We run gait training for children who can step but can't hold themselves upright. We need a passive walking exoskeleton: the child's own muscles move it, it guides trunk, hips, knees and ankles, and an adult walks behind.

1. Wearer: about 1.3 m tall, up to 35 kg, clothed, in shoes up to 85 mm wide. Hip to knee 290 to 320 mm, knee to ankle 260 to 320 mm; leg width must adjust by 12 mm in all. A key is allowed for these settings.
2. Travel, at least: hip 20° back to 100° forward, knee straight to 100°, ankle 15° each way. It must not be possible to set a knee past straight.
3. The therapist limits or locks hips and knees in steps of 20° or finer, and frees them for sitting, with no tool and nothing loose. Ankle limits may need a tool.
4. Loads: 35 N m against the limit of a hip, and of a knee; 100 N sideways at one knee; 350 N under the toes of one foot.
5. The adult steadies and lifts the child by it from behind: 700 N in all, with the hands 800 to 1,100 mm above the floor.
6. No wider than 500 mm anywhere, for narrow doors.
7. Mass no more than 4.2 kg.
8. Indoor use, half an hour a day, about one million strides per leg in five years. Padding comes off for washing.
9. Places above and below each knee for our elastic cords, which end in 25 mm webbing.
10. 200 a year. Factory cost up to €1,100 each; tooling up to €15,000 for the whole product.
11. The maker is a small orthosis workshop, used to sheet metal and padded fabric. It has one machinist and no moulding or casting of its own.

**Design reasoning**

I start with the loads. The child weighs up to 343 N, so the 700 N lift is twice body weight. Push-off acts about 129 mm ahead of the ankle, and 350 N there makes 45 N m. The sideways push of 100 N at a knee looks small, but it has a lever of 300 mm to the hip and about 447 mm to the middle of a band round the pelvis.

There are no motors, cables or hoses. The structure is a trunk frame, two jointed legs and two foot trays.

**A leg held from one side at the hip**

There is no room for a hinge inside the groin, so one outer hinge holds the whole leg. Knee and ankle can have a hinge on each side. I consider one outer bar all the way down, but to stay stiff it would need the hip arm's 8 mm: 25 × 8 = 200 mm² of section. Two bars of 25 × 3 mm have 150 mm², and each hinge takes only half of the joint's moment. I use two.

The hip arm is 7075-T6. Beside its hub it has a neck at least 16 mm wide. With 100 N at the knee, 287 mm away, 8 mm of thickness gives at most 28.7 N m / 171 mm³ = 168 MPa. At 5 mm it would be 430 MPa, too near the alloy's yield of about 500. From 117 mm below the hip the arm is stepped to 5 mm, where it laps the outer knee arm. Just below that step it would see 18.3 N m / 104 mm³ = 176 MPa alone, and the thigh shell helps it. Four screws spread over 111 mm fix the cuff to the arm, so 35 N m asks at most 315 N of each outer screw.

The hinge stands well outside the frame. A bent 5 mm plate, 34 mm wide, would reach 38 N m / 142 mm³ = 270 MPa, which is the yield of 6061-T6. I mill the bracket as a deep channel instead, with a 9 mm upright. At the lower screws the upright has 39 N m / 324 mm³ = 121 MPa.

The same push twists the pelvic band with 45 N m. Where its sides narrow to about 75 mm, 5 mm of 6061 has a shear stress of 72 MPa. At 3 mm it would be about 200 MPa, and the band would yield. The band is in two halves that overlap behind, with slots that set the pelvic width.

**Limits that a hand can move**

A pin pushed sideways through the hinge would be the simplest stop. To free the hip it must withdraw by more than the arm's 8 mm, and that adds to the width at the hip. I use stops that slide outward in the plane of the hinge. Each stop has a jaw in the way of the turning tongue, and two teeth in a notched cheek. A loop draws it out by 2.8 mm against a spring (2.2 N seated, 3.8 N drawn). The therapist slides it round in steps of 15° and lets go. Two stops against the tongue lock the joint. The spacer of the knee hinge lies where a stop would have to stand to let the knee past straight.

At the hip, 35 N m on a tooth 22 mm out is 1.6 kN. The flat flank of a notch is 0.9 mm high, so in a 4 mm cheek it bears at least 440 MPa. That rules out aluminium; cheeks and stops are hardened 420 stainless. A knee shares its moment between two hinges if both are set alike, so 3 mm cheeks do there; one alone would bear at least 590 MPa.

The stops are cored and toothed, and 2,400 are needed a year. One machinist can't mill that many, so they are investment cast outside, in two patterns. The 1,200 caps a year justify one mould. Cheeks, arms and carriers are cut flat by laser.

Every tongue turns on a steel sleeve nut in a pressed bronze bush, between acetal washers. Bare aluminium holes wouldn't last a million strides. Each sleeve is slightly longer than its plates, so its screw seats on it and can't pinch the hinge.

At the ankle a tool is allowed, so I leave the dial out. Its carriers and cap would add 8 mm to each side of the foot. On each side, two plain pins under a screwed cover limit the ankle to 10°, or lock it. Without them the bar's shoulders meet a fixed stop at 20°, 16 mm from the axis, with 1.4 kN a side.

**Cuffs and trays that change width**

Moulded shells would be light, but the legs need six different ones, and six moulds at perhaps €5,000 each are twice the tooling budget. I bend the shells from 1.5 mm 5052-H32, which takes the tight step beside the bar. Two halves overlap behind each leg and are clamped by knobs in 16 mm slots.

The foot tray follows the same idea: two folded halves of 2.5 mm 5052 with overlapping floors. A one-piece tray would be stiffer but couldn't follow the leg's width. Rubber treads of 6 and 8.5 mm level the two floors.

**Holding the child to the adult's hands**

The handles are 18 × 3 mm tube in 6061. With 350 N at the middle of each grip, 102 mm from the upright, the bend has 36 N m / 459 mm³ = 78 MPa. The screw holes below weaken the tube further, so this needs a proof test. The grips splay outward by 30°, which makes them about 435 mm wide in all; at 60° they would be about 540 mm and fail the door limit.

Waist and chest straps go round bars cut in the frame and are sewn to themselves. Only the closing tail relies on hook tape, and the ring halves its pull. Padding sewn to these straps couldn't be washed, so hook tape holds each belt to them at both sides; the straps, not the padding, carry the pull. A rigid seat would block the thighs in the back of the stride, so a padded sling hangs behind the buttocks on four 25 mm straps. It swings under the child as the hips bend.

**Putting it together**

Each dial is built as a unit on its nut and then closed over the tongue. Each tray half gets its ankle before the halves are joined. The trunk halves meet behind, the legs are screwed to the hip arms, and the liners, belts and sling come last. For service, two covers, one on each side, give access to an ankle's pins, and the cuff liners, the belts and the pads of knees and ankles peel off hook tape.

**What the brief gets**

- Fit: met. Thigh 280 to 330 mm, shank 245 to 332 mm, width 16 mm in all. There are 86 mm between the ankle pads, and 94 mm at the widest setting.
- Travel: met. Hip −30° to 120°, knee 0° to 120°, ankle 20° each way. With a thigh set under 290 mm the cuffs meet slightly before the knee's stop.
- Hand-set limits: met, in 15° steps with captive stops. The price is twelve loops, and both hinges of a knee must be set alike, or one takes the full 35 N m. Each knee hinge must therefore pass 35 N m alone, or get thicker arms and cheeks.
- 35 N m at hip and knee: to be tested. If a hip stop tips in its play, I expect the notch's edge to bed in at full load. If the stop then sticks or works loose, it needs a closer fit or a thicker cheek.
- 100 N sideways: missed. The stresses above stay below yield, which is still to be tested, but I estimate that the knee moves 24 mm. The inner knee caps are 44 mm apart, but only 16 mm with the legs set wide and the pelvis narrow, so one leg pushed inward can touch the other. Caught knees would trip the child, so the inner dials need smooth, sloped fabric guards that slide past each other and open by hand to reach the loops. The screws of the strap eyes above them stand 1.25 mm further in than the caps, so the guards must cover these too and still let the cords through. Their shape and fixing have to be worked out.
- 350 N at the toes: to be tested. If one tray half takes it all, I estimate 176 MPa at the toe strap's slot. 5052-H32 typically yields at 193 MPa but is guaranteed only to about 160, so the wall round the slot must get stronger before the test.
- 700 N lift: missed. With straight hips the belts carry the child, not the sling. The child could slip down through them, so the trunk needs two buckled groin straps to take the lift. Their anchors on the frame, their path past belt, sling and cuffs, and their pressure on the child have to be worked out. Handles and frame are still to be tested.
- Hand height: met, 892 to 982 mm over the leg lengths asked for.
- Width: met, under 450 mm with the pelvis let out fully.
- Mass: missed. I estimate 4.8 kg, of which the trunk is 2.0 kg. The thick band, brackets and arms that resist the sideways push cost much of it. More than 0.6 kg must go, since straps and guards add some. Shells, side plates and chest supports weigh only about 0.95 kg together, so windows there can't save it all: trays, handles and hinges must get lighter too. The wall at the toe strap's slot must get stronger and the knee arms may have to grow, so 4.2 kg isn't yet shown to be within reach, and the load tests must be passed by the lighter parts.
- One million strides: to be tested. Every push-off bends the trays at the toe strap's slots, and the fatigue strength of 5052-H32 is only about 117 MPa, so fatigue there has to be worked out first and may set the thickness of the wall.
- Washing: partly missed. Liners, sling, trunk belts and the pads of knees and ankles come off. These pads are 4 mm of foam on 2 mm of hook tape, since 6 mm of foam on the tape would take 4 mm of the shoe's room. The two hip pads are still stuck on, because the hip bracket offers hook tape a rim of only 3 mm. A seat that holds the tape has to be worked out.
- Elastic cords: met, by eight eyes with 27 × 4 mm slots.
- Cost and tooling: not costed. Flat laser-cut parts, one mould and two casting patterns serve them, but quotes have to be set against €1,100 and €15,000. The machinist's hours have to be worked out too: 400 milled brackets and 2,000 turned bearing nuts a year may have to go outside.

One more weak spot is the door sill. The treads meet it first, and blunt front ends could trip the child, so the front 15 mm of each tread rise by 5 mm. The nut bar under each tray floor is only 3 mm above the ground, so both its ends are sloped too. A sill higher than 5 mm still meets a blunt edge and can trip the child. This stays open: the buyer has to tell us how high the sills are, and higher ones call for a taller slope at the toes.

The model that follows doesn't have the groin straps, the knee guards, washable hip pads, stronger toe slots or the lighter parts yet. All of them hold up its release, and no child should walk in it before the groin straps and guards are fitted and every load test above is passed.

design.py (build123d, millimetres) builds the pieces and their assembly, and ends with product, the parts list, where each made piece names the folder of its shop programs. Its other words: bodies: what moves as one, the first standing still; joins: how the copies of a body hold; joints: a tree, each at 0 in the pose drawn; flexible: thin and springy; stops: copies that meet at the end of a range; springs: their two ends; order: each copy with the way it comes from, and how far; show: about six seconds of the product at work; stands: false if it is held, hung or bolted down; mounted: what a wall, door or bench holds; slings: cloth or cord fast to two bodies; carries: the load of its use; yearly: how many are made in a year; spec: the ratings, loads, sizes and flows of such a product; tools: tool points with their payload. Part 1 of 3:

FILE: design.py
import math
from collections import defaultdict, namedtuple

from build123d import *


# A passive walking exoskeleton for a child: trunk unit with two handles, two legs, two foot trays and a seat sling.
# Each link has its origin on the axis above it, x forward and z up. A size named _W is measured sideways from the middle of a leg.

# ---- Skeleton
THIGH, SHANK, ANKLE_H = 300, 290, 80
LEG_Y = 92  # from the middle to each leg
HIP_RANGE, KNEE_RANGE, ANKLE_RANGE = (-30, 120), (0, 120), (-20, 20)  # flexion, as the stops are set
POSE = {"right": (-12, 3, 15), "left": (20, 23, 5)}  # hip, knee, ankle
HIP_Z = ANKLE_H + THIGH * math.cos(math.radians(POSE["right"][0])) + SHANK * math.cos(math.radians(POSE["right"][2]))

# ---- Stock
BAR_WIDTH = 25
BAR_T, SHELL_T, PLATE_T = 3, 1.5, 2
HIP_T, HIP_LAP_T = 8, 5  # one arm holds the whole leg sideways; it is thinner where the knee's arm laps it
LINER_T, PAD_T, WEB_T, TAPE_T, TAPE_WIDTH = 5, 6, 1.5, 1, 6
HOOK_T, HOOK_SIZE = 2, (24, 40)  # hook and loop, closed
LAYER = WEB_T + 0.1  # from one layer of webbing to the next
CLOSED = LAYER + TAPE_T  # from a loop-faced strap to its tail, with the tail's hook tab between them
M3_HOLE, M4_HOLE, M5_HOLE, M6_HOLE = 3.4, 4.5, 5.5, 6.6  # ISO 273
TAP_DRILL_M5 = 4.2
SINK_D = {3: 6.8, 5: 11.3}  # ISO 10642
CLINCH_HOLE = {4: 5.4, 5: 6.4}  # for self-clinching nuts M4 and M5
WASHER_T, WIDE_WASHER_T, KNOB_WASHER_T = 1, 2, 0.8  # ISO 7089 M5, sizes of DIN 7349 M5, ISO 7089 M4

# ---- Dial hinge of hips and knees: a tongue turns between a plate and a toothed cheek, and strikes two stops.
# A stop is drawn out of the teeth by its loop, slid round the scale and let go; with both stops against the tongue, the hinge is locked.
DIAL_D = 50
PIVOT_D, PIVOT_PRESS, PIVOT_PLAY, PIVOT_THREAD = 8, 0.03, 0.04, 10  # reamed H7; the pressed length is knurled
HIP_PIVOT_PLAY = 0.08  # a scissoring leg tips its hip's tongue onto the wide washers before the bush's edges bear
BUSH_D, BUSH_PRESS = 10, 0.05  # a bronze bush in every tongue, reamed again once it is pressed in, and greased
DIAL_STAND_OFF, ANKLE_STAND_OFF = 0.05, 0.5  # a bearing nut is so much longer than its plates (the tray's is coated): its screw seats on it and can't pinch the hinge
SLIDE_ROOM, SLIDE_T = 0.5, 0.45  # a washer to each side of a tongue, picked from 0.3 to 0.6 to suit the sheet
GAP = BAR_T + 2 * SLIDE_ROOM
HUB_R, HUB_FILLET = 15, 4
STOP_STEP, STOP_TRAVEL, STOP_PLAY, SPACER_SPAN = 15, 2.8, 0.15, 45  # the scale ends so many degrees to each side of the spacer
TOOTH_R, NOTCH_R, NOTCH_WIDTH = 23, 22.1, 2.6  # the cheek's tips, and the centres of its round notches
CHEEK_WINDOW_R, CHEEK_SPOKES, SPOKE_WIDTH = (6.5, 17.5), (25, 125, 225), 3  # a knee's cheek is open between these spokes; the lower spring slides on the rest
JAW_R, JAW_WIDTH, JAW_WALL, STOP_TOOTH_R, STOP_BACK, LUG = 17, 14, 2, 21.2, (23.3, 25.3), (2, 7)
CARRIER_R, CARRIER_T, CARRIER_PLAY = 19, 2.5, 0.1
CARRIER_END_PLAY = 0.25  # for each carrier: both slide freely under the cap, also when cut from sheet at its thickest
LOOP_REACH, LOOP_WIDTH, LOOP_WINDOW, LOOP_BAR = 32.5, 20, (3, 13), 2.5
SPRING_D, SPRING_WIRE, SPRING_COILS, SPRING_FREE, SPRING_FITTED = 2.4, 0.3, 16, 16, 12  # 2.2 N in the teeth, 3.8 N drawn out
SPACER_FIX_R, SPACER_FIX_AT, DOWEL_D = 20.3, 10, 4  # a screw and a spring pin (ISO 8752), which carries the moment on a stop into the plate
STUD_D, STUD_HEAD_D, STUD_HEAD_T = 10, 14, 1  # the bearing nut's head: the carriers ride on its stud, and it holds the cap down
STUD_BORE_D, STUD_BORE_DEPTH = 8, 5.5  # the stud is drilled hollow, under the label
CAP_T, CAP_FLOOR, CAP_DRAFT, CAP_FOOT_SPAN, CAP_KEY = 2.5, 1.2, 2, 30, (4, 2)
LABEL_D, LABEL_T = 33, 0.25  # the field inside the scale
KNEE_PAD_D, HIP_PAD_D = 60, 76
SHANK_BAR_W, KNEE_SET = 52, 7  # above the knee the arms step outward by KNEE_SET, since the thigh is wider
ANKLE_GAP_W = SHANK_BAR_W - SLIDE_ROOM
KNEE_ARM_W = SHANK_BAR_W + BAR_T + SLIDE_ROOM
THIGH_BAR_W = KNEE_ARM_W + KNEE_SET
HIP_ARM_W = THIGH_BAR_W - HIP_LAP_T
# t, plate, cheek: thicknesses; swing: the tongue's direction from the plate's link at both ends of the range; shoulders: from there to the stop at that end.
# Directions are up from forward.
Dial = namedtuple("Dial", "name t plate cheek gap_w swing shoulders")
KNEE = Dial("Knee", BAR_T, BAR_T, BAR_T, KNEE_ARM_W - SLIDE_ROOM, [90 + limit for limit in KNEE_RANGE], (90, 60))
HIP = Dial("Hip", HIP_T, 4.5, 4, HIP_ARM_W - SLIDE_ROOM, [270 + limit for limit in HIP_RANGE], (60, 60))

# ---- Bars: their slots and holes set the thigh from 280 to 330 and the shank from 245 to 332
KNEE_ARM_SLOT, ANKLE_BAR_SLOT, SLOT_END = (85, 153), (36, 150), 7
KNEE_ARM_TAPER, SET_START, SET_R, SET_ANGLE = 24, 28, 26, 27  # the knee's upper arm, and its two bends
HIP_ARM_TAPER, HIP_ARM_STEP = 80, 10  # a second set of holes, so much higher, shortens the thigh
HIP_LAP_Z, ROOT_R = -117, 3  # where the hip arm is stepped down; the radius in the root of a milled step
THIGH_TOP_SCREWS, THIGH_LOW_SCREWS = (-92, -112), (-177, -203)
CALF_TOP_SCREWS, CALF_LOW_SCREWS = (-52, -72), (-182, -208)
EYE_SCREW_H, EYE_REACH, EYE_SLOT, EYE_BAR = 64, 28, (27, 4), 4  # the slot takes 25 mm webbing
EYE_TURN = {"thigh": (-45, -12), "calf": (30, -20)}  # outside, inside
EYE_BUSH_D, EYE_BUSH_H, EYE_PLAY, EYE_FLANGE = 8, 2.3, 0.3, (11, 1.2)  # the sling's eye swivels on it
NUT_PLATE_WIDTH, NUT_PLATE_T = 14, 5

# ---- Cuffs: two half shells that overlap behind, a liner whose flap closes the front, and a strap.
# mid is the cuff's height on its link, depth its back behind the bars, lean the slope of that back, heads the height of screw heads under the strap.
Cuff = namedtuple("Cuff", "bar_w mid depth lean corner liner_w flap_w front front_r knobs ring_x heads")
THIGH_CUFF = Cuff(THIGH_BAR_W, mid=-150, depth=66, lean=6, corner=34, liner_w=54, flap_w=72.5, front=60, front_r=54, knobs=(-120, -180), ring_x=-12, heads=3)
CALF_CUFF = Cuff(SHANK_BAR_W, mid=-130, depth=55, lean=2, corner=28, liner_w=41.5, flap_w=63, front=48, front_r=44, knobs=(-80, -173), ring_x=-10, heads=0)
SHELL_FRONT, JOGGLE_X, JOGGLE_R = 17, (-14, -22), 1.5 * SHELL_T
SHELL_LAP, KNOB_TRAVEL = 14, 16  # cuffs, heel band and tray set a leg 8 wider or narrower
LINER_WING, FLAP_R, FLAP_TURN = 26, 34, 35
WIDE_WEB, WEB, HEEL_WEB = 40, 25, 20  # stock widths of webbing
RING_WIRE, RING_PITCH = 3, 10
# Outlines are rows of (station, height, corner radius); station n is the middle of the n-th bend.
THIGH_OUTER_EDGE = [(0, -82, 4), (2.6, -82, 60), (3.3, -102, 60), (4, -102, 3), (4, -190, 3), (3.3, -190, 50), (2.5, -215, 40), (0, -215, 4)]
THIGH_INNER_EDGE = [(0, -102, 4), (4, -102, 3), (4, -190, 3), (3.3, -190, 50), (2.5, -215, 40), (0, -215, 4)]
CALF_EDGE = [(0, -40, 4), (2.5, -40, 50), (3.3, -57, 50), (4, -57, 3), (4, -204, 3), (3.3, -204, 50), (2.5, -219, 50), (0, -219, 6)]
THIGH_LINER_EDGE = [(0, -75, 20), (0.65, -75, 60), (1.3, -95, 60), (2.65, -95, 40), (3.25, -135, 40), (4.7, -137, 60), (6, -152, 0),
                    (6, -200, 0), (4.7, -216, 60), (3.4, -216, 200), (2.4, -223, 50), (1.75, -197, 50), (1.25, -197, 50), (0.6, -223, 50), (0, -223, 20)]
CALF_LINER_EDGE = [(0, -33, 16), (0.6, -33, 50), (1.25, -50, 50), (1.75, -50, 50), (2.45, -33, 50), (3.55, -77, 80), (5.1, -79, 14), (6, -98, 0),
                   (6, -156, 0), (4.7, -176, 80), (3.7, -180, 50), (2.6, -230, 40), (1.75, -211, 60), (1.25, -211, 60), (0.6, -228, 50), (0, -228, 18)]
THIGH_STRAP_Z, THIGH_STRAP_RISE, CALF_STRAP_Z = -176, 25, -130  # the thigh's strap rises over a knob; it is cut to that curve from loop-faced laminate, which doesn't fray

# ---- Foot, from the ankle axis
TRAY_T, TRAY_R, TRAY_LAP, TRAY_SCREWS = 2.5, 2.5, 30, (24, 70)
TREAD_T, TREAD_WIDTH, TREAD_Y, FLOOR_BAR_WIDTH = 6, 14, 36, 10  # a tread runs under each edge of the floor, from heel to toe
SILL_SLOPE, SILL_TIP, FLOOR_BAR_END = 3, 1, 10  # ends that may meet a door sill: run for each 1 of rise, and what stays at the tip; from the bar's screws to its ends
FLOOR_WINDOW, FLOOR_WINDOWS = (48, 15), (-20, 2, 92, 114)  # in the upper floor
FLOOR_STRIP, FLOOR_TONGUE = 17, (16, 14)  # the lower floor stops so far short of the middle, but for four tongues: wide, and past the middle
TRAY_REAR, TRAY_TOE, TRAY_EAR_R, TRAY_SLOPE, TRAY_SHOULDER = -43, 137, 20, 20, -22
COVER_R, COVER_DROP, COVER_SCREWS = 20, 36, (-26, -46)
ANKLE_HUB_R, ANKLE_SLIDE_D, ANKLE_REACH, ANKLE_SEAT = 8.3, 16, 19.5, 0.8  # the seat of a pin is so deep
PIN_D, PIN_HOLE, PIN_END, PIN_PLAY = 5, 4, 2.5, 0.08  # a plain stop pin, whose two ends stand in reamed holes of tray and cover
# The bar has two shoulders to each side: the radius of their seats, their angle from the bar, and the limit that a pin sets there.
# A pin in front limits toes-up, one behind toes-down; both in the outer holes lock the ankle, with the play that lets the second pin go in.
Shoulder = namedtuple("Shoulder", "r angle limit")
OUTER_SHOULDER, INNER_SHOULDER = Shoulder(16, 70, 0.4), Shoulder(11, 90, 10)
ANKLE_PARK, PARK_HOLE = (16, 130), 5.1  # radius, and angle from the top, of the hole where a pin waits; there it dowels the fixed stop
ANKLE_SCALE_R, ANKLE_SCALE_STEP = (15.5, 19), 10
ANKLE_FLANGE_D, ANKLE_FLANGE_T, ANKLE_PAD_R = 14, 1.5, 25
HEEL_Z, HEEL_HEIGHT, HEEL_REAR, HEEL_R, HEEL_LAP = -17, 28, -54, 17, 18
HEEL_TAB, HEEL_STEM = (19, -53), (7, -15)  # what lies under the cover: half width and bottom; half width of its stem, and where that begins
HEEL_CLAMP = (35, 12, 2, 20)  # tube: high, deep, wall, long
STRAP_SLOT, HEEL_SLOT_AT = 3.5, (-33, -50)
FootStrap = namedtuple("FootStrap", "x z lean bar apex crown")
INSTEP = FootStrap(x=56, z=-46, lean=TRAY_SLOPE, bar=11, apex=56, crown=32)
TOE = FootStrap(x=105, z=-65, lean=0, bar=16, apex=48, crown=28)
TOE_SLOT_R = 3.5  # the slot's ends, to each side of the strap: push-off bends the wall there at every step
CROWN_INSET, TAB_SEAM = 12, 40  # the two tails of a ring's tab lie on the shoe, under the strap, and are sewn together over this length

# ---- Trunk, from the middle of the hip axis
SIDE_Y, SIDE_T = 118, 2  # inner face of the side plates
# Edges are rows of (x, z, corner radius).
SIDE_EDGE = [(8, 77, 6), (39, 116, 20), (44, 150, 120), (37, 210, 10), (-68, 210, 5), (-68, 189, 3), (-57, 180, 6), (-57, 131, 6), (-77, 131, 10), (-90, 116, 4), (-54, 88, 6), (-54, 77, 4)]
# The hip bracket is a channel, open toward the child, with an upright that is screwed flat to side plate and pelvic band.
LEDGE_Z, FLARE_X, FLARE_Z, WAIST_AT = 84, -54, 55, (-22, 37)
CHANNEL_WALL, CHANNEL_WEB, CHANNEL_Z, CHANNEL_R = 3, 2, (27, 72), (6, 9)  # its web is thin between these heights, where the hollow has these corners
UPRIGHT_X, UPRIGHT_Z, UPRIGHT_T = (-30, 4), (77, 124), 9
UPRIGHT_SCREWS = [(x, z) for x in (-22, -4) for z in (92, 116)]
EAR_AT, EAR_TURN = (-69, 110), 232
HANDLE_X, HANDLE_SCREWS, HANDLE_Z = -41, (112, 177), (98, 262)
ROD_D, ROD_R, HANDLE_SPLAY, HANDLE_REACH = 18, 36, 30, 156
ROD_WALL = 3
FLAT_DEPTH, FLAT_TOP, FLAT_WIDTH, SPOT_D, SPOT_DEPTH = 1.5, 206, 14, 12, 1.2  # the handle's seat on the side plate, and those of its screw heads
GRIP_LENGTH, GRIP_D, GRIP_END_D = 116, 27, 33
# The pelvic band ties the two hips together: 100 N at a knee twists it with 45 N m, which sets its thickness
Band = namedtuple("Band", "t y rear corner z edge")
PELVIS = Band(5, SIDE_Y - 2.5, -111, 43, (105, 190),
              [(-82, 190, 20), (-66, 204, 20), (-30, 204, 8), (-30, 150, 30), (-12, 124, 12), (4, 124, 6), (4, 77, 4), (-30, 77, 8), (-78, 122, 22), (-100, 105, 16)])
RIBS = Band(PLATE_T, SIDE_Y - PELVIS.t - PLATE_T / 2, -122, 52, (230, 304),
            [(36, 304, 25), (41, 240, 30), (35, 222, 10), (35, 156, 6), (17, 156, 6), (17, 218, 8), (-20, 218, 20), (-47, 195, 12), (-47, 173, 5), (-64.5, 173, 5), (-64.5, 215, 8), (-80, 230, 14)])
BAND_LAP, BAND_SCREW_Y, BAND_TRAVEL, BAND_PRONG, BAND_FORK = 46, 25, 24, 24, 44  # behind, each half ends in two prongs
CHEST_SCREW_AT, LEVER_AT, CHEST_TRAVEL = (26, 166), (-57, 197), 26
LEVER_LENGTH, LEVER_WIDTH, LEVER_T = 30, 11, 6
THUMB_AT, THUMB_R, THUMB_DEPTH = 11, 8, 1  # the hollow across the lever
# The belts are drawn let out, to girths of 645 and 640; their tails take up 60 and 50, and as much again with the hook tab set nearer to the ring.
Belt = namedtuple("Belt", "band frame_y anchor_x half rear_r front front_r strap_z edge")  # frame_y: the outer face of the plate that holds its strap
WAIST = Belt(PELVIS, SIDE_Y + SIDE_T, 2, 95, 80, 107, 80, 151,
             [(0, 204, 10), (5, 204, 10), (5, 84, 10), (3.9, 84, 40), (3.63, 26, 40), (3.14, 26, 30), (2.84, 88, 25), (2.16, 88, 25), (1.86, 26, 30), (1.37, 26, 40), (1.1, 84, 40), (0, 84, 10)])
CHEST = Belt(RIBS, SIDE_Y - PELVIS.t, -15, 98, 78, 83, 80, 270,
             [(0, 327, 10), (1, 327, 200), (1.5, 318, 200), (2.15, 324, 200), (2.85, 324, 200), (3.5, 318, 200), (4, 327, 200), (5, 327, 10),
              (5, 226, 10), (3.95, 226, 50), (3.75, 206, 40), (2.85, 210, 200), (2.15, 210, 200), (1.25, 206, 40), (1.05, 226, 50), (0, 226, 10)])
BELT_LAP, BELT_RING_AT, BELT_HOOK = 15, -27, (-17, 22)  # the ring's angle on the belt's right corner; the hook tab runs from an angle there to a y
ANCHOR_BAR, ANCHOR_SLOT, ANCHOR_SEAM = 8, 6, 60  # each belt's strap and tab go round a bar between two slots of the frame, and are sewn to themselves
REAR_COVER_HALF, REAR_COVER_R, REAR_COVER_BULGE, REAR_COVER_LAP, REAR_COVER_WIDTH, LINING_T = 48, 70, 27, 9, (48, 64), 2
SLING_AXIS, SLING_TILT, SLING_R, SLING_HALF, SLING_CORNER, SLING_T = (67, 45), 8, 190, 117, 46, 4
SLING_FRONT, SLING_Z = -142, (-96, 49)  # from the axis of its curve; the edges are trimmed straight on the form
SLING_SEAM_Z, SLING_SEAM = -18, (1.5, 0.4)  # the quilting seam across the seat: wide, deep
# A sling strap is a straight length of webbing: swivel and tilt at its eye; how far on the adjuster sits; the tail past it; a dip over the cuff's edge;
# place, skew, angle and radius of its bend onto the sling
SlingStrap = namedtuple("SlingStrap", "turn tilt adjuster tail dip bend skew angle radius")
SLING_STRAP_LENGTH, ADJUSTER_RISE, DIP_R = 250, 3, 8
WAIST_HANGER = SlingStrap(EAR_TURN, 0, 36, 42, 0, 66, 39, 86, 16)
THIGH_HANGER = {"right": SlingStrap(160, 14, 24, 55, 34, 68, -62, 61, 10), "left": SlingStrap(141, 15, 24, 27, 6, 58, -44, 69, 56)}


# ================================================================ Bent sheet

Bend = namedtuple("Bend", "start way angle radius length axis k")


def polar(radius, angle, x=0, y=0):
    return x + radius * math.cos(math.radians(angle)), y + radius * math.sin(math.radians(angle))


def turned(vector, axis, angle):
    return vector.rotate(Axis((0, 0, 0), axis), angle)


class Sheet:
    """A sheet that runs round formers, as a belt runs round pulleys. A former is (x, y, radius, lean): radius to the middle of the sheet,
    positive for a left turn, 0 at the two ends; lean tips its axis back from z at the height mid. on: where this x, y and z lie in the piece."""

    def __init__(self, t, formers, brake=False, mid=0, on=Plane.XY):
        self.t, self.on, self.bends, self.flat = t, on, [], None
        formers = [(*f, 0, 0)[:4] for f in formers]
        formers = [(Vector(x, y, mid), -r, turned(Vector(0, 0, 1), (0, 1, 0), -lean)) for x, y, r, lean in formers]
        (start, _, up), runs = formers[0], [self.run(a, b) for a, b in zip(formers, formers[1:])]
        self.faces = [Plane(start, x_dir=up.cross(runs[0]), z_dir=runs[0])]
        self.stations = [(Vector(), Vector(0, 1), start, up)]
        for (centre, radius, up), normal in zip(formers[1:-1], runs[1:]):
            face, side = self.faces[-1], math.copysign(1, radius)
            forward = up.cross(face.z_dir)
            angle = math.degrees(math.atan2(-side * normal.dot(forward), normal.dot(face.z_dir))) % 360
            touch = centre - face.z_dir * (centre - face.origin).dot(face.z_dir)
            axis = Axis(touch + face.z_dir * radius, up * -side)
            start, way = face.to_local_coords(touch), Vector(forward.dot(face.x_dir), forward.dot(face.y_dir))
            k = 0.5 if not brake or abs(radius) > 3.5 * t else 0.43 if abs(radius) > 1.5 * t else 0.38
            length = math.radians(angle) * (abs(radius) + (k - 0.5) * t)
            arm = touch - axis.position
            origin = axis.position + turned(face.origin - forward * length - axis.position, axis.direction, angle)
            self.bends.append(Bend(start, way, side * angle, abs(radius), length, axis, k))
            self.faces.append(Plane(origin, x_dir=turned(face.x_dir, axis.direction, angle), z_dir=turned(face.z_dir, axis.direction, angle)))
            self.stations.append((start + way * length / 2, Vector(-way.Y, way.X), axis.position + turned(arm, axis.direction, angle / 2), up))
        (end, _, up), face = formers[-1], self.faces[-1]
        spot = face.to_local_coords(end)
        self.stations.append((Vector(spot.X, spot.Y), Vector(up.dot(face.x_dir), up.dot(face.y_dir)), end, up))
        self.length = spot.X

    @staticmethod
    def run(a, b):
        """The normal of the straight run from one former to the next."""
        (p, r, u), (q, s, v) = a, b
        span = q - p
        if u.cross(v).length > 1e-6:
            normal = u.cross(v).normalized()
            return normal * math.copysign(1, u.cross(normal).dot(span))
        span -= u * span.dot(u)
        return turned(span.normalized().cross(u), u, math.degrees(math.asin((s - r) / span.length)))

    def at(self, station, height):
        """The point of the flat at a station and a height."""
        n = min(int(station), len(self.stations) - 2)
        a, b = (flat + along * (height - point.Z) / up.Z for flat, along, point, up in self.stations[n:n + 2])
        spot = a + (b - a) * (station - n)
        return spot.X, spot.Y

    def spot(self, face, *point):
        """The point of the flat that comes to lie at a point of the piece, on that straight run."""
        spot = self.faces[face].to_local_coords(self.on.to_local_coords(Vector(point)))
        return spot.X, spot.Y

    def outline(self, rows):
        return [(*self.at(station, height), radius) for station, height, radius in rows]

    def cut_as(self, sketch):
        self.flat = sketch.face()
        return self

    def curved(self, zone, face, bend):
        """The part of the flat that lies in a bend, wrapped round its former."""
        across = Vector(-bend.way.Y, bend.way.X)
        edges = [[((p - bend.start).dot(bend.way) / bend.length, (p - bend.start).dot(across)) for p in e.positions([i / 40 for i in range(41)])] for e in zone.edges()]
        steps = [pair for edge in edges for pair in zip(edge, edge[1:]) if abs(pair[1][0] - pair[0][0]) > 1e-7]

        def limits(f):
            hits = [v + (w - v) * (f - a) / (b - a) for (a, v), (b, w) in steps if min(a, b) - 1e-6 <= f <= max(a, b) + 1e-6]
            return min(hits), max(hits)

        def section(f, low, high, thick):
            corners = [face.from_local_coords(bend.start + across * v + Vector(0, 0, z * thick / 2)) for v, z in ((low, -1), (high, -1), (high, 1), (low, 1))]
            return Wire.make_polygon(corners).rotate(bend.axis, abs(bend.angle) * f)

        count = max(4, round(bend.length / 4), round(abs(bend.angle) / 10))
        rows = [(i / count, *limits(i / count)) for i in range(count + 1)]
        low, high = min(r[1] for r in rows), max(r[2] for r in rows)
        if all(abs(r[1] - low) + abs(r[2] - high) < 1e-4 for r in rows):
            return Solid.revolve(section(0, low, high, self.t), abs(bend.angle), bend.axis)
        barrel = Solid.revolve(section(0, low - 2, high + 2, self.t), abs(bend.angle), bend.axis)
        return (barrel & Solid.make_loft([section(*row, self.t + 1) for row in rows])).solid()

    def folded(self):
        def parted(faces, point, way):
            halves = [f.split(Plane(point, z_dir=way), keep=Keep.BOTH) for f in faces]
            return [[f for half in halves if half[i] for f in (half[i] if isinstance(half[i], list) else half[i].faces()) if f.area > 1e-3] for i in (1, 0)]

        def straight(faces, face):
            return [Solid.extrude(face.offset(-self.t / 2).location * f, face.z_dir * self.t) for f in faces]

        solids, rest = [], [self.flat]
        for face, bend in zip(self.faces, self.bends):
            level, rest = parted(rest, bend.start, bend.way)
            zones, rest = parted(rest, bend.start + bend.way * bend.length, bend.way)
            solids += straight(level, face) + [self.curved(zone, face, bend) for zone in zones]
        solids += straight(rest, self.faces[-1])
        return solids[0].fuse(*solids[1:], tol=1e-4).clean().solid().transform_shape(self.on.reverse_transform)


def rounded(corners):
    """The face within corners (x, y, radius)."""
    with BuildSketch() as sketch:
        with BuildLine():
            FilletPolyline([c[:2] for c in corners], radius=[c[2] for c in corners], close=True)
        make_face()
    return sketch.face()


def bent(sheet, left=False):
    with BuildPart() as part:
        add(sheet.folded())
        if left:
            mirror(about=Plane.XZ, mode=Mode.REPLACE)
    return part.part


def beside(formers, shift):
    """The formers of a layer that lies so far to the right of the sheet on these."""
    def end(point, former, way):
        normal = Sheet.run(*[(Vector(f[0], f[1]), -(*f, 0)[2], Vector(0, 0, 1)) for f in (point, former)[::way]])
        return point[0] + normal.X * shift, point[1] + normal.Y * shift, *point[2:]
    return [end(formers[0], formers[1], 1), *[(x, y, r + shift, *lean) for x, y, r, *lean in formers[1:-1]], end(formers[-1], formers[-2], -1)]


def padding(formers, t, edge, tape=False, **where):
    """A padded panel, or the tape that binds its edge."""
    # Only the outer half of the folded tape is drawn
    sheet = Sheet(TAPE_T, beside(formers, math.copysign((t + TAPE_T) / 2, formers[1][2])), **where) if tape else Sheet(t, formers, **where)
    with BuildSketch() as flat:
        add(rounded(sheet.outline(edge)))
        if tape:
            offset(amount=-TAPE_WIDTH, mode=Mode.SUBTRACT)
    return sheet.cut_as(flat.sketch)


def webbing(formers, width, t=WEB_T):
    sheet = Sheet(t, formers)
    with BuildSketch() as flat:
        Rectangle(sheet.length, width, align=(Align.MIN, Align.CENTER))
    return sheet.cut_as(flat.sketch)


def ends_on(former, angle, proud=0.1):
    """Where a strap ends that lies on this former up to that angle."""
    return polar(abs(former[2]) + proud, angle, *former[:2])


def hook_tab(former, start, end, width):
    """The hook tape that is sewn under a strap's tail. It starts at an angle on the former, and ends at another angle or at a point."""
    return webbing([ends_on(former, start, 0.02), former, end if isinstance(end, tuple) else ends_on(former, end, 0.02)], width, TAPE_T)


LOOP_R = RING_WIRE / 2 + WEB_T / 2 + 0.05  # webbing round the bar of a ring


# ================================================================ Dial hinge

def gap(dial):
    return dial.t + 2 * SLIDE_ROOM


def stack(dial):
    """Plate, gap and cheek."""
    return dial.plate + gap(dial) + dial.cheek


def stop_angles(dial):
    """The stops at both ends of the range. The spacer lies behind them, so a knee can't be set past straight."""
    return dial.swing[0] - dial.shoulders[0], dial.swing[1] + dial.shoulders[1]


def home(dial):
    """Where the spacer points."""
    return stop_angles(dial)[0] - SPACER_SPAN


def spacer_fixings(turn):
    """The spacer's screw and its spring pin."""
    return [polar(SPACER_FIX_R, turn + way * SPACER_FIX_AT) for way in (-1, 1)]


SCALE = range(SPACER_SPAN, 360 - SPACER_SPAN + 1, STOP_STEP)  # the settings of a stop, from the spacer
NOTCHES = [angle - STOP_STEP / 2 for angle in (*SCALE, SCALE[-1] + STOP_STEP)]


def dial_tongue(shoulders, taper, length):
    """A bar along x from its hub. Its shoulders, at -y and at +y, lie flat on the jaws of stops that stand at these angles."""
    half, rim = JAW_WIDTH / 2, math.sqrt(DIAL_D ** 2 - JAW_WIDTH ** 2) / 2

    def side(way, angle):
        root, tip = (polar(half, angle - 90, *polar(r, angle)) for r in (HUB_R - 4, rim))
        return [(x, way * y, r) for x, y, r in [(*root, 0), (*tip, 1), (taper, BAR_WIDTH / 2, taper / 3), (length, BAR_WIDTH / 2, 5)]]

    with BuildSketch() as sketch:
        add(rounded(side(-1, shoulders[0]) + side(1, shoulders[1])[::-1]))
        Circle(HUB_R)
        fillet(sketch.vertices().filter_by(lambda v: v.X > 0 and abs(Vector(v).length - HUB_R) < 0.01 and abs(v.Y) > 1), HUB_FILLET)
        Circle(BUSH_D / 2, mode=Mode.SUBTRACT)
    return sketch.sketch


def bar_slot(span, way):
    with BuildSketch() as sketch:
        with Locations((0, way * sum(span) / 2)):
            SlotCenterToCenter(span[1] - span[0], M5_HOLE, rotation=90)
    return sketch.sketch


def hip_arm_blank():
    with BuildPart() as part:
        with BuildSketch():
            add(dial_tongue(HIP.shoulders, HIP_ARM_TAPER, SLOT_END - THIGH_LOW_SCREWS[1]))
        extrude(amount=HIP_T)
        with Locations(*[(-z - rise, 0, HIP_T) for z in THIGH_TOP_SCREWS + THIGH_LOW_SCREWS for rise in (0, HIP_ARM_STEP)]):
            Hole(5 / 2)
    return part.part


def make_hip_arm():
    """It runs the length of the cuff and laps the knee's arm. All four screws of the cuff go into it, so the hip's moment acts over their whole span."""
    with BuildPart() as part:
        add(hip_arm_blank())
        with BuildSketch(Plane.XZ):
            add(rounded([(-HIP_LAP_Z, HIP_LAP_T, ROOT_R), (THIGH, HIP_LAP_T, 0), (THIGH, 2 * HIP_T, 0), (-HIP_LAP_Z, 2 * HIP_T, 0)]))
        extrude(amount=BAR_WIDTH, both=True, mode=Mode.SUBTRACT)
    return part.part


def make_knee_lower_arm():
    """Its round head is the plate of the knee's hinge."""
    length, (screw, dowel) = 8 - CALF_TOP_SCREWS[1], spacer_fixings(home(KNEE))
    with BuildPart() as part:
        with BuildSketch() as outline:
            RectangleRounded(BAR_WIDTH, length, 5, align=(Align.CENTER, Align.MAX))
            Circle(DIAL_D / 2)
            fillet(outline.vertices().filter_by_position(Axis.Y, -DIAL_D / 2, -DIAL_D / 3), 10)
        extrude(amount=BAR_T)
        for places, d in (([(0, 0)], PIVOT_D), ([screw], M3_HOLE), ([dowel], DOWEL_D), ([(0, z) for z in CALF_TOP_SCREWS], M5_HOLE)):
            with Locations(*[(*at, BAR_T) for at in places]):
                Hole(d / 2)
    return part.part


def knee_upper_arm():
    """The tongue on the -y side of a knee; the flat's x points up, its y forward. The eye's screw goes into a tapped hole, and ends flush toward the leg."""
    low, high, top = -KNEE_ARM_W - BAR_T / 2, -THIGH_BAR_W - BAR_T / 2, KNEE_ARM_SLOT[1] + SLOT_END
    slant = math.radians(SET_ANGLE)
    end = SET_START + 2 * SET_R * math.tan(slant / 2) + KNEE_SET / math.tan(slant)
    sheet = Sheet(BAR_T, [(low, 0), (low - SET_R, SET_START, SET_R), (high + SET_R, end, -SET_R), (high, top)], on=Plane.YZ)
    with BuildSketch() as flat:
        add(dial_tongue(KNEE.shoulders[::-1], KNEE_ARM_TAPER, sheet.length))
        with Locations(sheet.spot(2, 0, 0, EYE_SCREW_H)):
            Circle(5 / 2, mode=Mode.SUBTRACT)
        with Locations(sheet.spot(2, 0, 0, sum(KNEE_ARM_SLOT) / 2)):
            SlotCenterToCenter(KNEE_ARM_SLOT[1] - KNEE_ARM_SLOT[0], M5_HOLE, mode=Mode.SUBTRACT)
    return sheet.cut_as(flat.sketch)


def make_knee_upper_arm():
    return bent(knee_upper_arm())


def make_mirrored_knee_upper_arm():
    return bent(knee_upper_arm(), left=True)


def spacer_sector(bore):
    """What the two stops leave free at the ends of their scale, along x."""
    apex = (JAW_WIDTH / 2 + 2 * STOP_PLAY) / math.sin(math.radians(SPACER_SPAN))
    with BuildSketch() as sketch:
        Circle(DIAL_D / 2)
        Circle(bore, mode=Mode.SUBTRACT)
        Polygon((apex, 0), polar(DIAL_D, -SPACER_SPAN, apex), polar(DIAL_D, SPACER_SPAN, apex), align=None, mode=Mode.INTERSECT)
        fillet(sketch.vertices().filter_by(lambda v: abs(v.Y) > 1), 1)
    return sketch.sketch


SPACER_BORE_R = HUB_R + 0.5


def make_hinge_spacer():
    with BuildPart() as part:
        with BuildSketch():
            add(spacer_sector(SPACER_BORE_R))
        extrude(amount=gap(KNEE))
        for at, d in zip(spacer_fixings(0), (M3_HOLE, DOWEL_D)):
            with Locations((*at, gap(KNEE))):
                Hole(d / 2)
    return part.part


def cheek_windows():
    with BuildSketch() as sketch:
        Circle(CHEEK_WINDOW_R[1])
        Circle(CHEEK_WINDOW_R[0], mode=Mode.SUBTRACT)
        Polygon((0, 0), *[polar(DIAL_D, angle) for angle in CHEEK_SPOKES], align=None, mode=Mode.INTERSECT)
        with Locations(*[Rot(0, 0, angle) for angle in CHEEK_SPOKES]):
            Rectangle(DIAL_D / 2, SPOKE_WIDTH, align=(Align.MIN, Align.CENTER), mode=Mode.SUBTRACT)
        fillet(sketch.vertices(), 2)
    return sketch.sketch


def cheek_blank(dial):
    """Its ear lies on the spacer, and has a notch for the cap's key. The hip's has no windows, since its washer bears on it all round."""
    with BuildPart() as part:
        with BuildSketch():
            Circle(TOOTH_R)
            add(spacer_sector(SPACER_BORE_R))
            with Locations((STOP_BACK[0] - STOP_PLAY, 0)):
                Rectangle(CAP_KEY[0], CAP_KEY[0] + 2 * STOP_PLAY, align=(Align.MIN, Align.CENTER), mode=Mode.SUBTRACT)
            if dial is KNEE:
                add(cheek_windows(), mode=Mode.SUBTRACT)
        extrude(amount=dial.cheek)
        for at, d in zip([(0, 0), *spacer_fixings(0)], (PIVOT_D, 3, DOWEL_D)):
            with Locations((*at, dial.cheek)):
                Hole(d / 2)
    return part.part


def cheek(dial):
    with BuildPart() as part:
        add(cheek_blank(dial))
        with BuildSketch():
            with PolarLocations(TOOTH_R, len(NOTCHES), NOTCHES[0], NOTCHES[-1] - NOTCHES[0], endpoint=True):
                SlotCenterToCenter(2 * (TOOTH_R - NOTCH_R), NOTCH_WIDTH)
        extrude(amount=dial.cheek, mode=Mode.SUBTRACT)
    return part.part


def make_hinge_cheek():
    return cheek(KNEE)


def make_hip_cheek():
    return cheek(HIP)


def stop_back():
    """A stop's two teeth, and the back that joins them round the cheek's rim. Their inner flanks are parallel, so the load can't drive them out."""
    (inner, outer), half, turn = STOP_BACK, NOTCH_WIDTH / 2, STOP_STEP / 2
    near = polar(half, turn - 90, *polar(TOOTH_R, turn))[1] + STOP_PLAY
    tip, root = (polar(half - STOP_PLAY, turn + 90, *polar(r, turn)) for r in (STOP_TOOTH_R, inner))
    side = [(inner, near, 0.3), (tip[0], near, 0.8), (*tip, 1), (*root, 0.3), (root[0] - 0.2, JAW_WIDTH / 2, 0.3), (outer, JAW_WIDTH / 2, 2)]
    return rounded([*side, *[(x, -y, r) for x, y, r in side[::-1]]])


def stop(dial):
    """Along x, with the plate's face at z = 0: a cored jaw in the gap, the teeth beside the cheek, and a lug for either carrier."""
    floor, roof, length = STOP_PLAY, gap(dial) - STOP_PLAY, STOP_BACK[1] - JAW_R
    with BuildPart() as part:
        with BuildSketch(Plane.XY.offset(floor)):
            with Locations((JAW_R + length / 2, 0)):
                RectangleRounded(length, JAW_WIDTH, 2)
        extrude(amount=roof - floor)
        with BuildSketch(Plane.XY.offset(floor)):
            with Locations((JAW_R + length / 2, 0)):
                RectangleRounded(length - 2 * JAW_WALL, JAW_WIDTH - 2 * JAW_WALL, 1)
        extrude(amount=roof - floor - JAW_WALL, mode=Mode.SUBTRACT)
        with BuildSketch(Plane.XY.offset(roof)):
            add(stop_back())
        extrude(amount=dial.cheek + STOP_PLAY)
        with BuildSketch(Plane.XY.offset(gap(dial) + dial.cheek)):
            with Locations((sum(STOP_BACK) / 2, 0)):
                RectangleRounded(*LUG, 0.5)
        extrude(amount=2 * CARRIER_T + CARRIER_PLAY)
    return part.part


def make_knee_stop():
    return stop(KNEE)


def make_hip_stop():
    return stop(HIP)


def make_stop_carrier():
    """It keeps its stop on the hinge. The loop is on +x; the spring, behind the stud, draws the stop into the teeth."""
    room = STUD_D + 2 * CARRIER_PLAY
    with BuildPart() as part:
        with BuildSketch() as outline:
            Circle(CARRIER_R)
            RectangleRounded(LOOP_REACH, LOOP_WIDTH, 4, align=(Align.MIN, Align.CENTER))
            with Locations((LOOP_REACH - LOOP_BAR - LOOP_WINDOW[0] / 2, 0)):
                RectangleRounded(*LOOP_WINDOW, 1.2, mode=Mode.SUBTRACT)
            with Locations((sum(STOP_BACK) / 2, 0)):
                RectangleRounded(*[size - BUSH_PRESS for size in LUG], 0.5, mode=Mode.SUBTRACT)
            with Locations((-STOP_TRAVEL / 2, 0)):
                SlotOverall(STUD_D + STOP_TRAVEL, room, mode=Mode.SUBTRACT)
            Rectangle(STUD_D / 2 + SPRING_FITTED, SPRING_D + 2 * CARRIER_PLAY, align=(Align.MAX, Align.CENTER), mode=Mode.SUBTRACT)
        extrude(amount=CARRIER_T)
    return part.part


def make_stop_spring():
    return lathed([(SPRING_D / 2, 0), (SPRING_D / 2, SPRING_FITTED)], SPRING_D - 2 * SPRING_WIRE)


def bearing_nut(head, press, length, play=PIVOT_PLAY):
    """A sleeve, tapped M5, below z = 0 and under the head's profile; it is pressed into the first plate, runs free in the others and stands proud of the last."""
    tight, free = (PIVOT_D + PIVOT_PRESS) / 2, (PIVOT_D - play) / 2
    return [(free - 0.3, -length), (free, 0.3 - length), (free, -press), (tight, 0.3 - press), (tight, 0), *head]


def flange(d, bottom, t, edge):
    return [(d / 2, bottom), (d / 2, bottom + t - edge), (d / 2 - edge, bottom + t)]


CAP_RISE = 2 * (CARRIER_T + CARRIER_END_PLAY)  # from the cheek to the cap
STUD = [(STUD_D / 2, 0), (STUD_D / 2, CAP_RISE + CAP_FLOOR), *flange(STUD_HEAD_D, CAP_RISE + CAP_FLOOR, STUD_HEAD_T, 0.3)]
DIAL_NUT, HIP_NUT = (bearing_nut(STUD, dial.cheek, stack(dial) + DIAL_STAND_OFF, play) for dial, play in ((KNEE, PIVOT_PLAY), (HIP, HIP_PIVOT_PLAY)))
ANKLE_NUT = bearing_nut(flange(ANKLE_FLANGE_D, 0, ANKLE_FLANGE_T, 0.5), TRAY_T, TRAY_T + GAP + BAR_T + ANKLE_STAND_OFF)
PIVOT_BUSH, HIP_BUSH = ([(BUSH_D / 2 - 0.15, -t), ((BUSH_D + BUSH_PRESS) / 2, 0.4 - t), ((BUSH_D + BUSH_PRESS) / 2, 0)] for t in (BAR_T, HIP_T))
EYE_BUSH = [(EYE_BUSH_D / 2 - 0.3, -EYE_BUSH_H), (EYE_BUSH_D / 2, 0.3 - EYE_BUSH_H), (EYE_BUSH_D / 2, 0), (EYE_FLANGE[0] / 2, 0), (EYE_FLANGE[0] / 2, EYE_FLANGE[1])]


def lathed(profile, bore=0):
    with BuildPart() as part:
        with BuildSketch(Plane.XZ):
            Polygon((bore / 2, profile[0][1]), *profile, (bore / 2, profile[-1][1]), align=None)
        revolve(axis=Axis.Z)
    return part.part


def dial_nut(profile):
    """It is drilled through, hollowed from its head, and tapped from its tip."""
    r, floor = STUD_BORE_D / 2, profile[-1][1] - STUD_BORE_DEPTH
    with BuildPart() as part:
        add(lathed(profile, TAP_DRILL_M5))
        add(lathed([(TAP_DRILL_M5 / 2, floor - (r - TAP_DRILL_M5 / 2) / math.tan(math.radians(59))), (r, floor), (r, profile[-1][1])]), mode=Mode.SUBTRACT)
        with Locations((0, 0, profile[0][1])):
            Cylinder(5 / 2, PIVOT_THREAD, align=(Align.CENTER, Align.CENTER, Align.MIN), mode=Mode.SUBTRACT)
    return part.part


def make_dial_bearing_nut():
    return dial_nut(DIAL_NUT)


def make_hip_bearing_nut():
    return dial_nut(HIP_NUT)


def make_ankle_bearing_nut():
    return lathed(ANKLE_NUT, 5)


def make_pivot_bush():
    return lathed(PIVOT_BUSH, PIVOT_D)


def make_hip_bush():
    return lathed(HIP_BUSH, PIVOT_D)


def make_eye_bush():
    return lathed(EYE_BUSH, M5_HOLE)


def make_dial_cap():
    """The lid over the carriers, with a tick for each setting of a stop. Its foot, on +x, stands on the cheek's ear, and its key clocks the scale."""
    rim, inner, slope = DIAL_D / 2, STOP_BACK[0], math.tan(math.radians(CAP_DRAFT))
    with BuildPart() as part:
        with BuildSketch(Plane.XZ):
            add(rounded([(0, CAP_T, 0), (rim - CAP_T * slope, CAP_T, 1.2), (rim, 0, 0), (0, 0, 0)]))
        revolve(axis=Axis.Z)
        with BuildSketch() as foot:
            Circle(rim)
            Circle(inner, mode=Mode.SUBTRACT)
            Polygon((0, 0), polar(DIAL_D, -CAP_FOOT_SPAN / 2), polar(DIAL_D, CAP_FOOT_SPAN / 2), align=None, mode=Mode.INTERSECT)
        extrude(foot.sketch, amount=-CAP_RISE, taper=1)
        with BuildSketch(Plane.XY.offset(-CAP_RISE)):
            with Locations((inner + 0.15, 0)):
                Rectangle(rim - inner - 0.4, CAP_KEY[0], align=(Align.MIN, Align.CENTER))
        extrude(amount=-CAP_KEY[1])
        with BuildSketch(Plane.XY.offset(CAP_T)):
            with PolarLocations(rim - 4, len(SCALE), SCALE[0], SCALE[-1] - SCALE[0], endpoint=True):
                Rectangle(3.5, 1.2)
        extrude(amount=-0.4, mode=Mode.SUBTRACT)
        with BuildSketch(Plane.XY.offset(CAP_T)):
            Circle(LABEL_D / 2 + STOP_PLAY)
        extrude(amount=-LABEL_T, mode=Mode.SUBTRACT)
        with Locations((0, 0, CAP_T)):
            CounterBoreHole(STUD_D / 2 + CARRIER_PLAY, STUD_HEAD_D / 2 + STOP_PLAY, CAP_T - CAP_FLOOR, CAP_T)
    return part.part


def hinge_pad(d, heads=(), t=PAD_T):
    with BuildPart() as part:
        with BuildSketch():
            Circle(d / 2)
            for at, room in heads:
                with Locations(at):
                    Circle(room / 2, mode=Mode.SUBTRACT)
        extrude(amount=t)
    return part.part


KNEE_PAD_HEADS = [((0, 0), 11), (spacer_fixings(home(KNEE))[0], 7)]


def make_knee_pad():
    return hinge_pad(KNEE_PAD_D, KNEE_PAD_HEADS, PAD_T - HOOK_T)


def make_knee_hook():
    """Hook tape on the hinge's plate, which holds the pad."""
    return hinge_pad(DIAL_D, KNEE_PAD_HEADS, HOOK_T)


def make_hip_pad():
    return hinge_pad(HIP_PAD_D)


# ================================================================ Legs

def nut_plate(screws):
    pitch = screws[0] - screws[1]
    with BuildPart() as part:
        with BuildSketch():
            SlotCenterToCenter(pitch, NUT_PLATE_WIDTH, rotation=90)
        extrude(amount=NUT_PLATE_T)
        with Locations((0, pitch / 2, NUT_PLATE_T), (0, -pitch / 2, NUT_PLATE_T)):
            Hole(5 / 2)
    return part.part


def make_short_nut_plate():
    return nut_plate(CALF_TOP_SCREWS)


def make_long_nut_plate():
    return nut_plate(CALF_LOW_SCREWS)


def slotted_eye(hole):
    near, far, half = EYE_REACH - EYE_SLOT[1] / 2 - EYE_BAR, EYE_REACH + EYE_SLOT[1] / 2 + EYE_BAR, EYE_SLOT[0] / 2 + EYE_BAR
    side = [(-8, 8, 7), (near - 3, 11, 3), (near, half, 3), (far, half, 4)]
    with BuildPart() as part:
        with BuildSketch():
            add(rounded([*[(x, -y, r) for x, y, r in side], *side[::-1]]))
            Circle(hole / 2, mode=Mode.SUBTRACT)
            with Locations((EYE_REACH, 0)):
                RectangleRounded(*EYE_SLOT[::-1], 1, mode=Mode.SUBTRACT)
        extrude(amount=PLATE_T)
    return part.part


def make_strap_eye():
    """It is turned toward the pull and clamped by its screw, and takes an elastic cord."""
    return slotted_eye(M5_HOLE)


def make_sling_eye():
    """It follows the sling's strap round its bush, so the stride doesn't work the screw loose."""
    return slotted_eye(EYE_BUSH_D + EYE_PLAY)


def rear_of(cuff, inward=0):
    """The back of a cuff, on the middle of its outer half shell or so far inside it; z points backward."""
    back = turned(Vector(-1, 0, 0), (0, 1, 0), -cuff.lean)
    return Plane(Vector(-cuff.depth, 0, cuff.mid) - back * inward, x_dir=(0, 1, 0), z_dir=back)


def rear_former(cuff, inward, y, radius):
    """The former of a corner behind the leg, for a sheet that lies so far inside the outer half shell."""
    return -cuff.depth + (inward + abs(radius)) / math.cos(math.radians(cuff.lean)), y, radius, cuff.lean


def knob_places(cuff, inward):
    return [rear_of(cuff, inward).location * Pos(0, cuff.mid - z) for z in cuff.knobs]


def half_shell(cuff, side, edge, screws):
    """The half on the -y side (side -1) lies outside at the back and has the slots; the other carries the knobs' nuts."""
    channel = cuff.bar_w + BAR_T + SHELL_T / 2
    wall, inward = channel - BAR_T, SHELL_T * (side > 0)
    sheet = Sheet(SHELL_T, [(SHELL_FRONT, side * channel), (JOGGLE_X[0], side * (channel - JOGGLE_R), side * JOGGLE_R), (JOGGLE_X[1], side * (wall + JOGGLE_R), -side * JOGGLE_R),
                            rear_former(cuff, inward, side * (wall - cuff.corner), side * cuff.corner), rear_former(cuff, inward, -side * SHELL_LAP, 0)], brake=True, mid=cuff.mid)
    with BuildSketch() as flat:
        add(rounded(sheet.outline(edge)))
        with Locations(*[sheet.spot(0, 0, 0, z) for z in screws]):
            Circle(M5_HOLE / 2, mode=Mode.SUBTRACT)
        for place in knob_places(cuff, inward):
            with Locations(sheet.spot(3, *place.position)):
                if side > 0:
                    Circle(CLINCH_HOLE[4] / 2, mode=Mode.SUBTRACT)
                else:
                    SlotCenterToCenter(KNOB_TRAVEL, M4_HOLE, rotation=Vector(1, 0).get_signed_angle(sheet.bends[2].way, Vector(0, 0, 1)), mode=Mode.SUBTRACT)
    return sheet.cut_as(flat.sketch)


def thigh_outer_shell():
    return half_shell(THIGH_CUFF, -1, THIGH_OUTER_EDGE, THIGH_TOP_SCREWS + THIGH_LOW_SCREWS)


def thigh_inner_shell():
    return half_shell(THIGH_CUFF, 1, THIGH_INNER_EDGE, THIGH_LOW_SCREWS)

def calf_slotted_shell():
    return half_shell(CALF_CUFF, -1, CALF_EDGE, CALF_TOP_SCREWS + CALF_LOW_SCREWS)


def calf_nut_shell():
    return half_shell(CALF_CUFF, 1, CALF_EDGE, CALF_TOP_SCREWS + CALF_LOW_SCREWS)


def liner(cuff, edge, tape=False):
    """It starts inside the outer shell, runs round the leg, and ends as a flap over that shell."""
    inward, r, front = 1.5 * SHELL_T + HOOK_T + LINER_T / 2, cuff.corner - 5, cuff.front - cuff.front_r
    flap = rear_former(cuff, 0, FLAP_R - cuff.flap_w, -FLAP_R)
    tip = polar(9, 180 - FLAP_TURN, *polar(FLAP_R, 270 - FLAP_TURN, *flap[:2]))
    formers = [(LINER_WING, -cuff.liner_w), rear_former(cuff, inward, r - cuff.liner_w, -r), rear_former(cuff, inward, cuff.liner_w - r, -r),
               (front, cuff.liner_w - cuff.front_r, -cuff.front_r), (front, cuff.front_r - cuff.flap_w, -cuff.front_r), flap, (*tip, 0, cuff.lean)]
    return padding(formers, LINER_T, edge, tape, mid=cuff.mid)


def ring_w(cuff):
    return cuff.flap_w + LINER_T / 2 + TAPE_T + WEB_T / 2 + LOOP_R


def cuff_strap(cuff, z=0, rise=0, hook=False):
    """Sewn to the ring's rear bar, it runs round the leg, through the ring and back onto itself, where its hook tab holds."""
    ring, rear_bar, front_bar = -ring_w(cuff), cuff.ring_x - RING_PITCH / 2, cuff.ring_x + RING_PITCH / 2
    level, inward, inner = ring + LOOP_R, -(SHELL_T + WEB_T) / 2, cuff.bar_w + BAR_T + SHELL_T + WEB_T / 2 + cuff.heads
    front, r, near = cuff.front - cuff.front_r, cuff.front_r + (LINER_T + WEB_T) / 2, FLAP_R - 5
    shin = (front - TAPE_T, cuff.front_r - cuff.flap_w)
    tail = (*shin, r + TAPE_T + CLOSED)
    if hook:
        return hook_tab((*shin, r + TAPE_T + CLOSED / 2), -78, -24, WIDE_WEB)
    sheet = Sheet(WEB_T, [(rear_bar - 19, level - LAYER), (rear_bar - 8, level - LAYER - 4, -4), (rear_bar, ring, LOOP_R),
                          rear_former(cuff, inward, level + near, -near), rear_former(cuff, inward, inner - cuff.corner, -cuff.corner), (SHELL_FRONT + 1, inner - 4, -4),
                          (front, cuff.liner_w - cuff.front_r, -r), (*shin, -r - TAPE_T), (front_bar, ring, LOOP_R), tail, ends_on(tail, -20)], mid=cuff.mid)
    line = [(0, z, 2), (2.3, z, 40), (3.3, z + rise, 40), (3.7, z + rise, 40), (4.6, z, 40), (10, z, 3)]
    with BuildSketch() as flat:
        add(rounded([(*sheet.at(station, h + way * WIDE_WEB / 2), radius) for way in (1, -1) for station, h, radius in line[::way]]))
    return sheet.cut_as(flat.sketch)


def thigh_liner(tape=False):
    return liner(THIGH_CUFF, THIGH_LINER_EDGE, tape)


def calf_liner(tape=False):
    return liner(CALF_CUFF, CALF_LINER_EDGE, tape)


def thigh_strap():
    return cuff_strap(THIGH_CUFF, THIGH_STRAP_Z, THIGH_STRAP_RISE)


def calf_strap():
    return cuff_strap(CALF_CUFF, CALF_STRAP_Z)


def make_hook_pad():
    with BuildPart() as part:
        with BuildSketch():
            RectangleRounded(*HOOK_SIZE, 4)
        extrude(amount=HOOK_T)
    return part.part


def make_right_outer_thigh_shell():
    return bent(thigh_outer_shell())


def make_left_outer_thigh_shell():
    return bent(thigh_outer_shell(), left=True)


def make_right_inner_thigh_shell():
    return bent(thigh_inner_shell())


def make_left_inner_thigh_shell():
    return bent(thigh_inner_shell(), left=True)


def make_slotted_calf_shell():
    return bent(calf_slotted_shell())


def make_plain_calf_shell():
    return bent(calf_nut_shell())


def make_right_thigh_liner():
    return bent(thigh_liner())


def make_left_thigh_liner():
    return bent(thigh_liner(), left=True)


def make_right_thigh_strap():
    return bent(thigh_strap())


def make_left_thigh_strap():
    return bent(thigh_strap(), left=True)


def make_right_calf_liner():
    return bent(calf_liner())


def make_left_calf_liner():
    return bent(calf_liner(), left=True)


def make_right_calf_strap():
    return bent(calf_strap())


def make_left_calf_strap():
    return bent(calf_strap(), left=True)


# ================================================================ Feet

WALL_W = ANKLE_GAP_W - TRAY_T / 2
ANKLE_PARKED = [polar(ANKLE_PARK[0], 90 + side * ANKLE_PARK[1]) for side in (-1, 1)]
ANKLE_HOLES = ANKLE_PARKED + [polar(r, 90 + side * (angle + limit)) for r, angle, limit in (OUTER_SHOULDER, INNER_SHOULDER) for side in (-1, 1)]
SEAT_BACK = PIN_D / 2 - ANKLE_SEAT  # from the middle of a seated pin to the shoulder's face
STEP_R = OUTER_SHOULDER.r - PIN_D / 2 - 0.2  # the inner shoulder passes inside the outer pin


def floor_z(side):
    """The middle of a tray half's floor; the half on the +y side lies on the other."""
    return TREAD_T + TRAY_T * (1.5 if side > 0 else 0.5) - ANKLE_H


def tray_half(side):
    """A wall with the ankle's ear and the straps' slots, and a floor; the floors overlap, and slots in the lower one set the width."""
    r, level = TRAY_R + TRAY_T / 2, floor_z(side)
    sheet = Sheet(TRAY_T, [(side * WALL_W, TRAY_EAR_R), (side * (WALL_W - r), level + r, -side * r), (-side * TRAY_LAP, level)], brake=True, on=Plane.YZ)
    tip = TRAY_SHOULDER - (TRAY_TOE - TRAY_EAR_R) * math.tan(math.radians(TRAY_SLOPE))
    wall = [(TRAY_REAR, -36, 4), (-TRAY_EAR_R, -26, 4), (-TRAY_EAR_R, 0, 0), (TRAY_EAR_R, 0, 0), (TRAY_EAR_R, TRAY_SHOULDER, 4), (TRAY_TOE, tip, 3)]
    window = TOE.z - level - r + sheet.bends[0].length + 1.5

    def at(x, z):
        return sheet.spot(0, x, 0, z)

    width, reach = FLOOR_TONGUE
    floor = [(TRAY_TOE, -TRAY_LAP, 6), (TRAY_REAR, -TRAY_LAP, 6)]
    if side < 0:
        fronts = [TRAY_TOE, *[x + width / 2 for x in TRAY_SCREWS[::-1]], TRAY_REAR + width]
        floor = [row for x in fronts for row in ((x, -FLOOR_STRIP, 6), (x, reach, 5), (x - width, reach, 5), (x - width, -FLOOR_STRIP, 6))][1:-1]
    with BuildSketch() as flat:
        add(rounded([(*at(x, z), radius) for x, z, radius in wall] + [(*sheet.spot(1, x, y, 0), radius) for x, y, radius in floor]))
        with Locations(at(0, 0)):
            Circle(TRAY_EAR_R)
            Circle(PIVOT_D / 2, mode=Mode.SUBTRACT)
        with Locations(*[at(0, z) for z in COVER_SCREWS]):
            Circle(CLINCH_HOLE[5] / 2, mode=Mode.SUBTRACT)
        with Locations(*[at(*hole) for hole in ANKLE_HOLES]):
            Circle(PIN_HOLE / 2, mode=Mode.SUBTRACT)
        with Locations(at(*HEEL_SLOT_AT)):
            RectangleRounded(HEEL_WEB + 2, STRAP_SLOT, 1, mode=Mode.SUBTRACT)
        with Locations(at(*polar(STRAP_SLOT / 2, 270 - INSTEP.lean, INSTEP.x, INSTEP.z))):
            RectangleRounded(STRAP_SLOT, WEB + 2, 1, rotation=-INSTEP.lean, mode=Mode.SUBTRACT)
        with Locations(at(TOE.x, TOE.z - window / 2)):  # it runs right through the bend
            RectangleRounded(window, WEB + 2 * TOE_SLOT_R, TOE_SLOT_R, mode=Mode.SUBTRACT)
        with Locations(*[sheet.spot(1, x, 0, 0) for x in TRAY_SCREWS]):
            if side > 0:
                Circle(M3_HOLE / 2, mode=Mode.SUBTRACT)
            else:
                SlotCenterToCenter(KNOB_TRAVEL, M3_HOLE, mode=Mode.SUBTRACT)
        if side > 0:
            with Locations(*[sheet.spot(1, x, 0, 0) for x in FLOOR_WINDOWS]):
                SlotOverall(*FLOOR_WINDOW, mode=Mode.SUBTRACT)
            with Locations(sheet.spot(1, sum(TRAY_SCREWS) / 2, 0, 0)):  # under the arch, between the lower floor's tongues
                RectangleRounded(FLOOR_WINDOW[0], TRAY_SCREWS[1] - TRAY_SCREWS[0] - width, FLOOR_WINDOW[1] / 2, mode=Mode.SUBTRACT)
    return sheet.cut_as(flat.sketch)


def make_lower_tray_half():
    return bent(tray_half(-1))


def make_upper_tray_half():
    with BuildPart() as part:
        add(tray_half(1).folded())
        with Locations(*[(x, 0, floor_z(1) + TRAY_T / 2) for x in TRAY_SCREWS]):
            CounterSinkHole(M3_HOLE / 2, SINK_D[3] / 2, TRAY_T, counter_sink_angle=90)
    return part.part


def sill_slope(x, rise):
    """What is cut from under an end at x, so that it slides up a door sill."""
    run = math.copysign(SILL_SLOPE * rise, x)
    with BuildPart() as part:
        with BuildSketch(Plane.XZ):
            Polygon((x - run, 0), (x + run, 0), (x + run, 2 * rise), align=None)
        extrude(amount=TREAD_WIDTH, both=True)
    return part.part


def make_floor_nut_bar():
    pitch = TRAY_SCREWS[1] - TRAY_SCREWS[0]
    end = pitch / 2 + FLOOR_BAR_END
    with BuildPart() as part:
        with BuildSketch():
            SlotOverall(2 * end, FLOOR_BAR_WIDTH)
        extrude(amount=BAR_T)
        for x in (-end, end):
            add(sill_slope(x, BAR_T - SILL_TIP), mode=Mode.SUBTRACT)
        with Locations((pitch / 2, 0, BAR_T), (-pitch / 2, 0, BAR_T)):
            Hole(3 / 2)
    return part.part


def tread(t):
    with BuildPart() as part:
        with BuildSketch():
            RectangleRounded(TRAY_TOE - TRAY_REAR, TREAD_WIDTH, 3)
        extrude(amount=t)
        add(sill_slope((TRAY_TOE - TRAY_REAR) / 2, TREAD_T - SILL_TIP), mode=Mode.SUBTRACT)  # the same for both, so the foot rolls off evenly
    return part.part


def make_tread():
    return tread(TREAD_T)


def make_upper_tread():
    """It lies under the upper floor, so it is thicker by the lower one."""
    return tread(TREAD_T + TRAY_T)


def make_ankle_bar():
    """It points down from its hub. Each shoulder has a seat for a pin; the outer ones strike the fixed stop with theirs."""
    def on_shoulder(shoulder, r):
        return polar(SEAT_BACK, shoulder.angle - 180, *polar(r, shoulder.angle - 90))

    half = [(*on_shoulder(OUTER_SHOULDER, ANKLE_REACH), 0.5), (BAR_WIDTH / 2, 2 - COVER_R, 30), (BAR_WIDTH / 2, -ANKLE_BAR_SLOT[1] - SLOT_END, 5)]
    with BuildPart() as part:
        with BuildSketch():
            Circle(STEP_R)
            with Locations((0, -SEAT_BACK)):
                Rectangle(2 * COVER_R, COVER_R, align=(Align.CENTER, Align.MAX), mode=Mode.INTERSECT)
            add(rounded([(0, -SEAT_BACK / math.sin(math.radians(OUTER_SHOULDER.angle)), 0), *half, *[(-x, y, r) for x, y, r in half[::-1]]]))
            Circle(ANKLE_HUB_R)
            with Locations(*[polar(r, side * angle - 90) for r, angle, _ in (OUTER_SHOULDER, INNER_SHOULDER) for side in (-1, 1)]):
                Circle(PIN_D / 2, mode=Mode.SUBTRACT)
            Circle(BUSH_D / 2, mode=Mode.SUBTRACT)
            add(bar_slot(ANKLE_BAR_SLOT, -1), mode=Mode.SUBTRACT)
        extrude(amount=BAR_T)
    return part.part
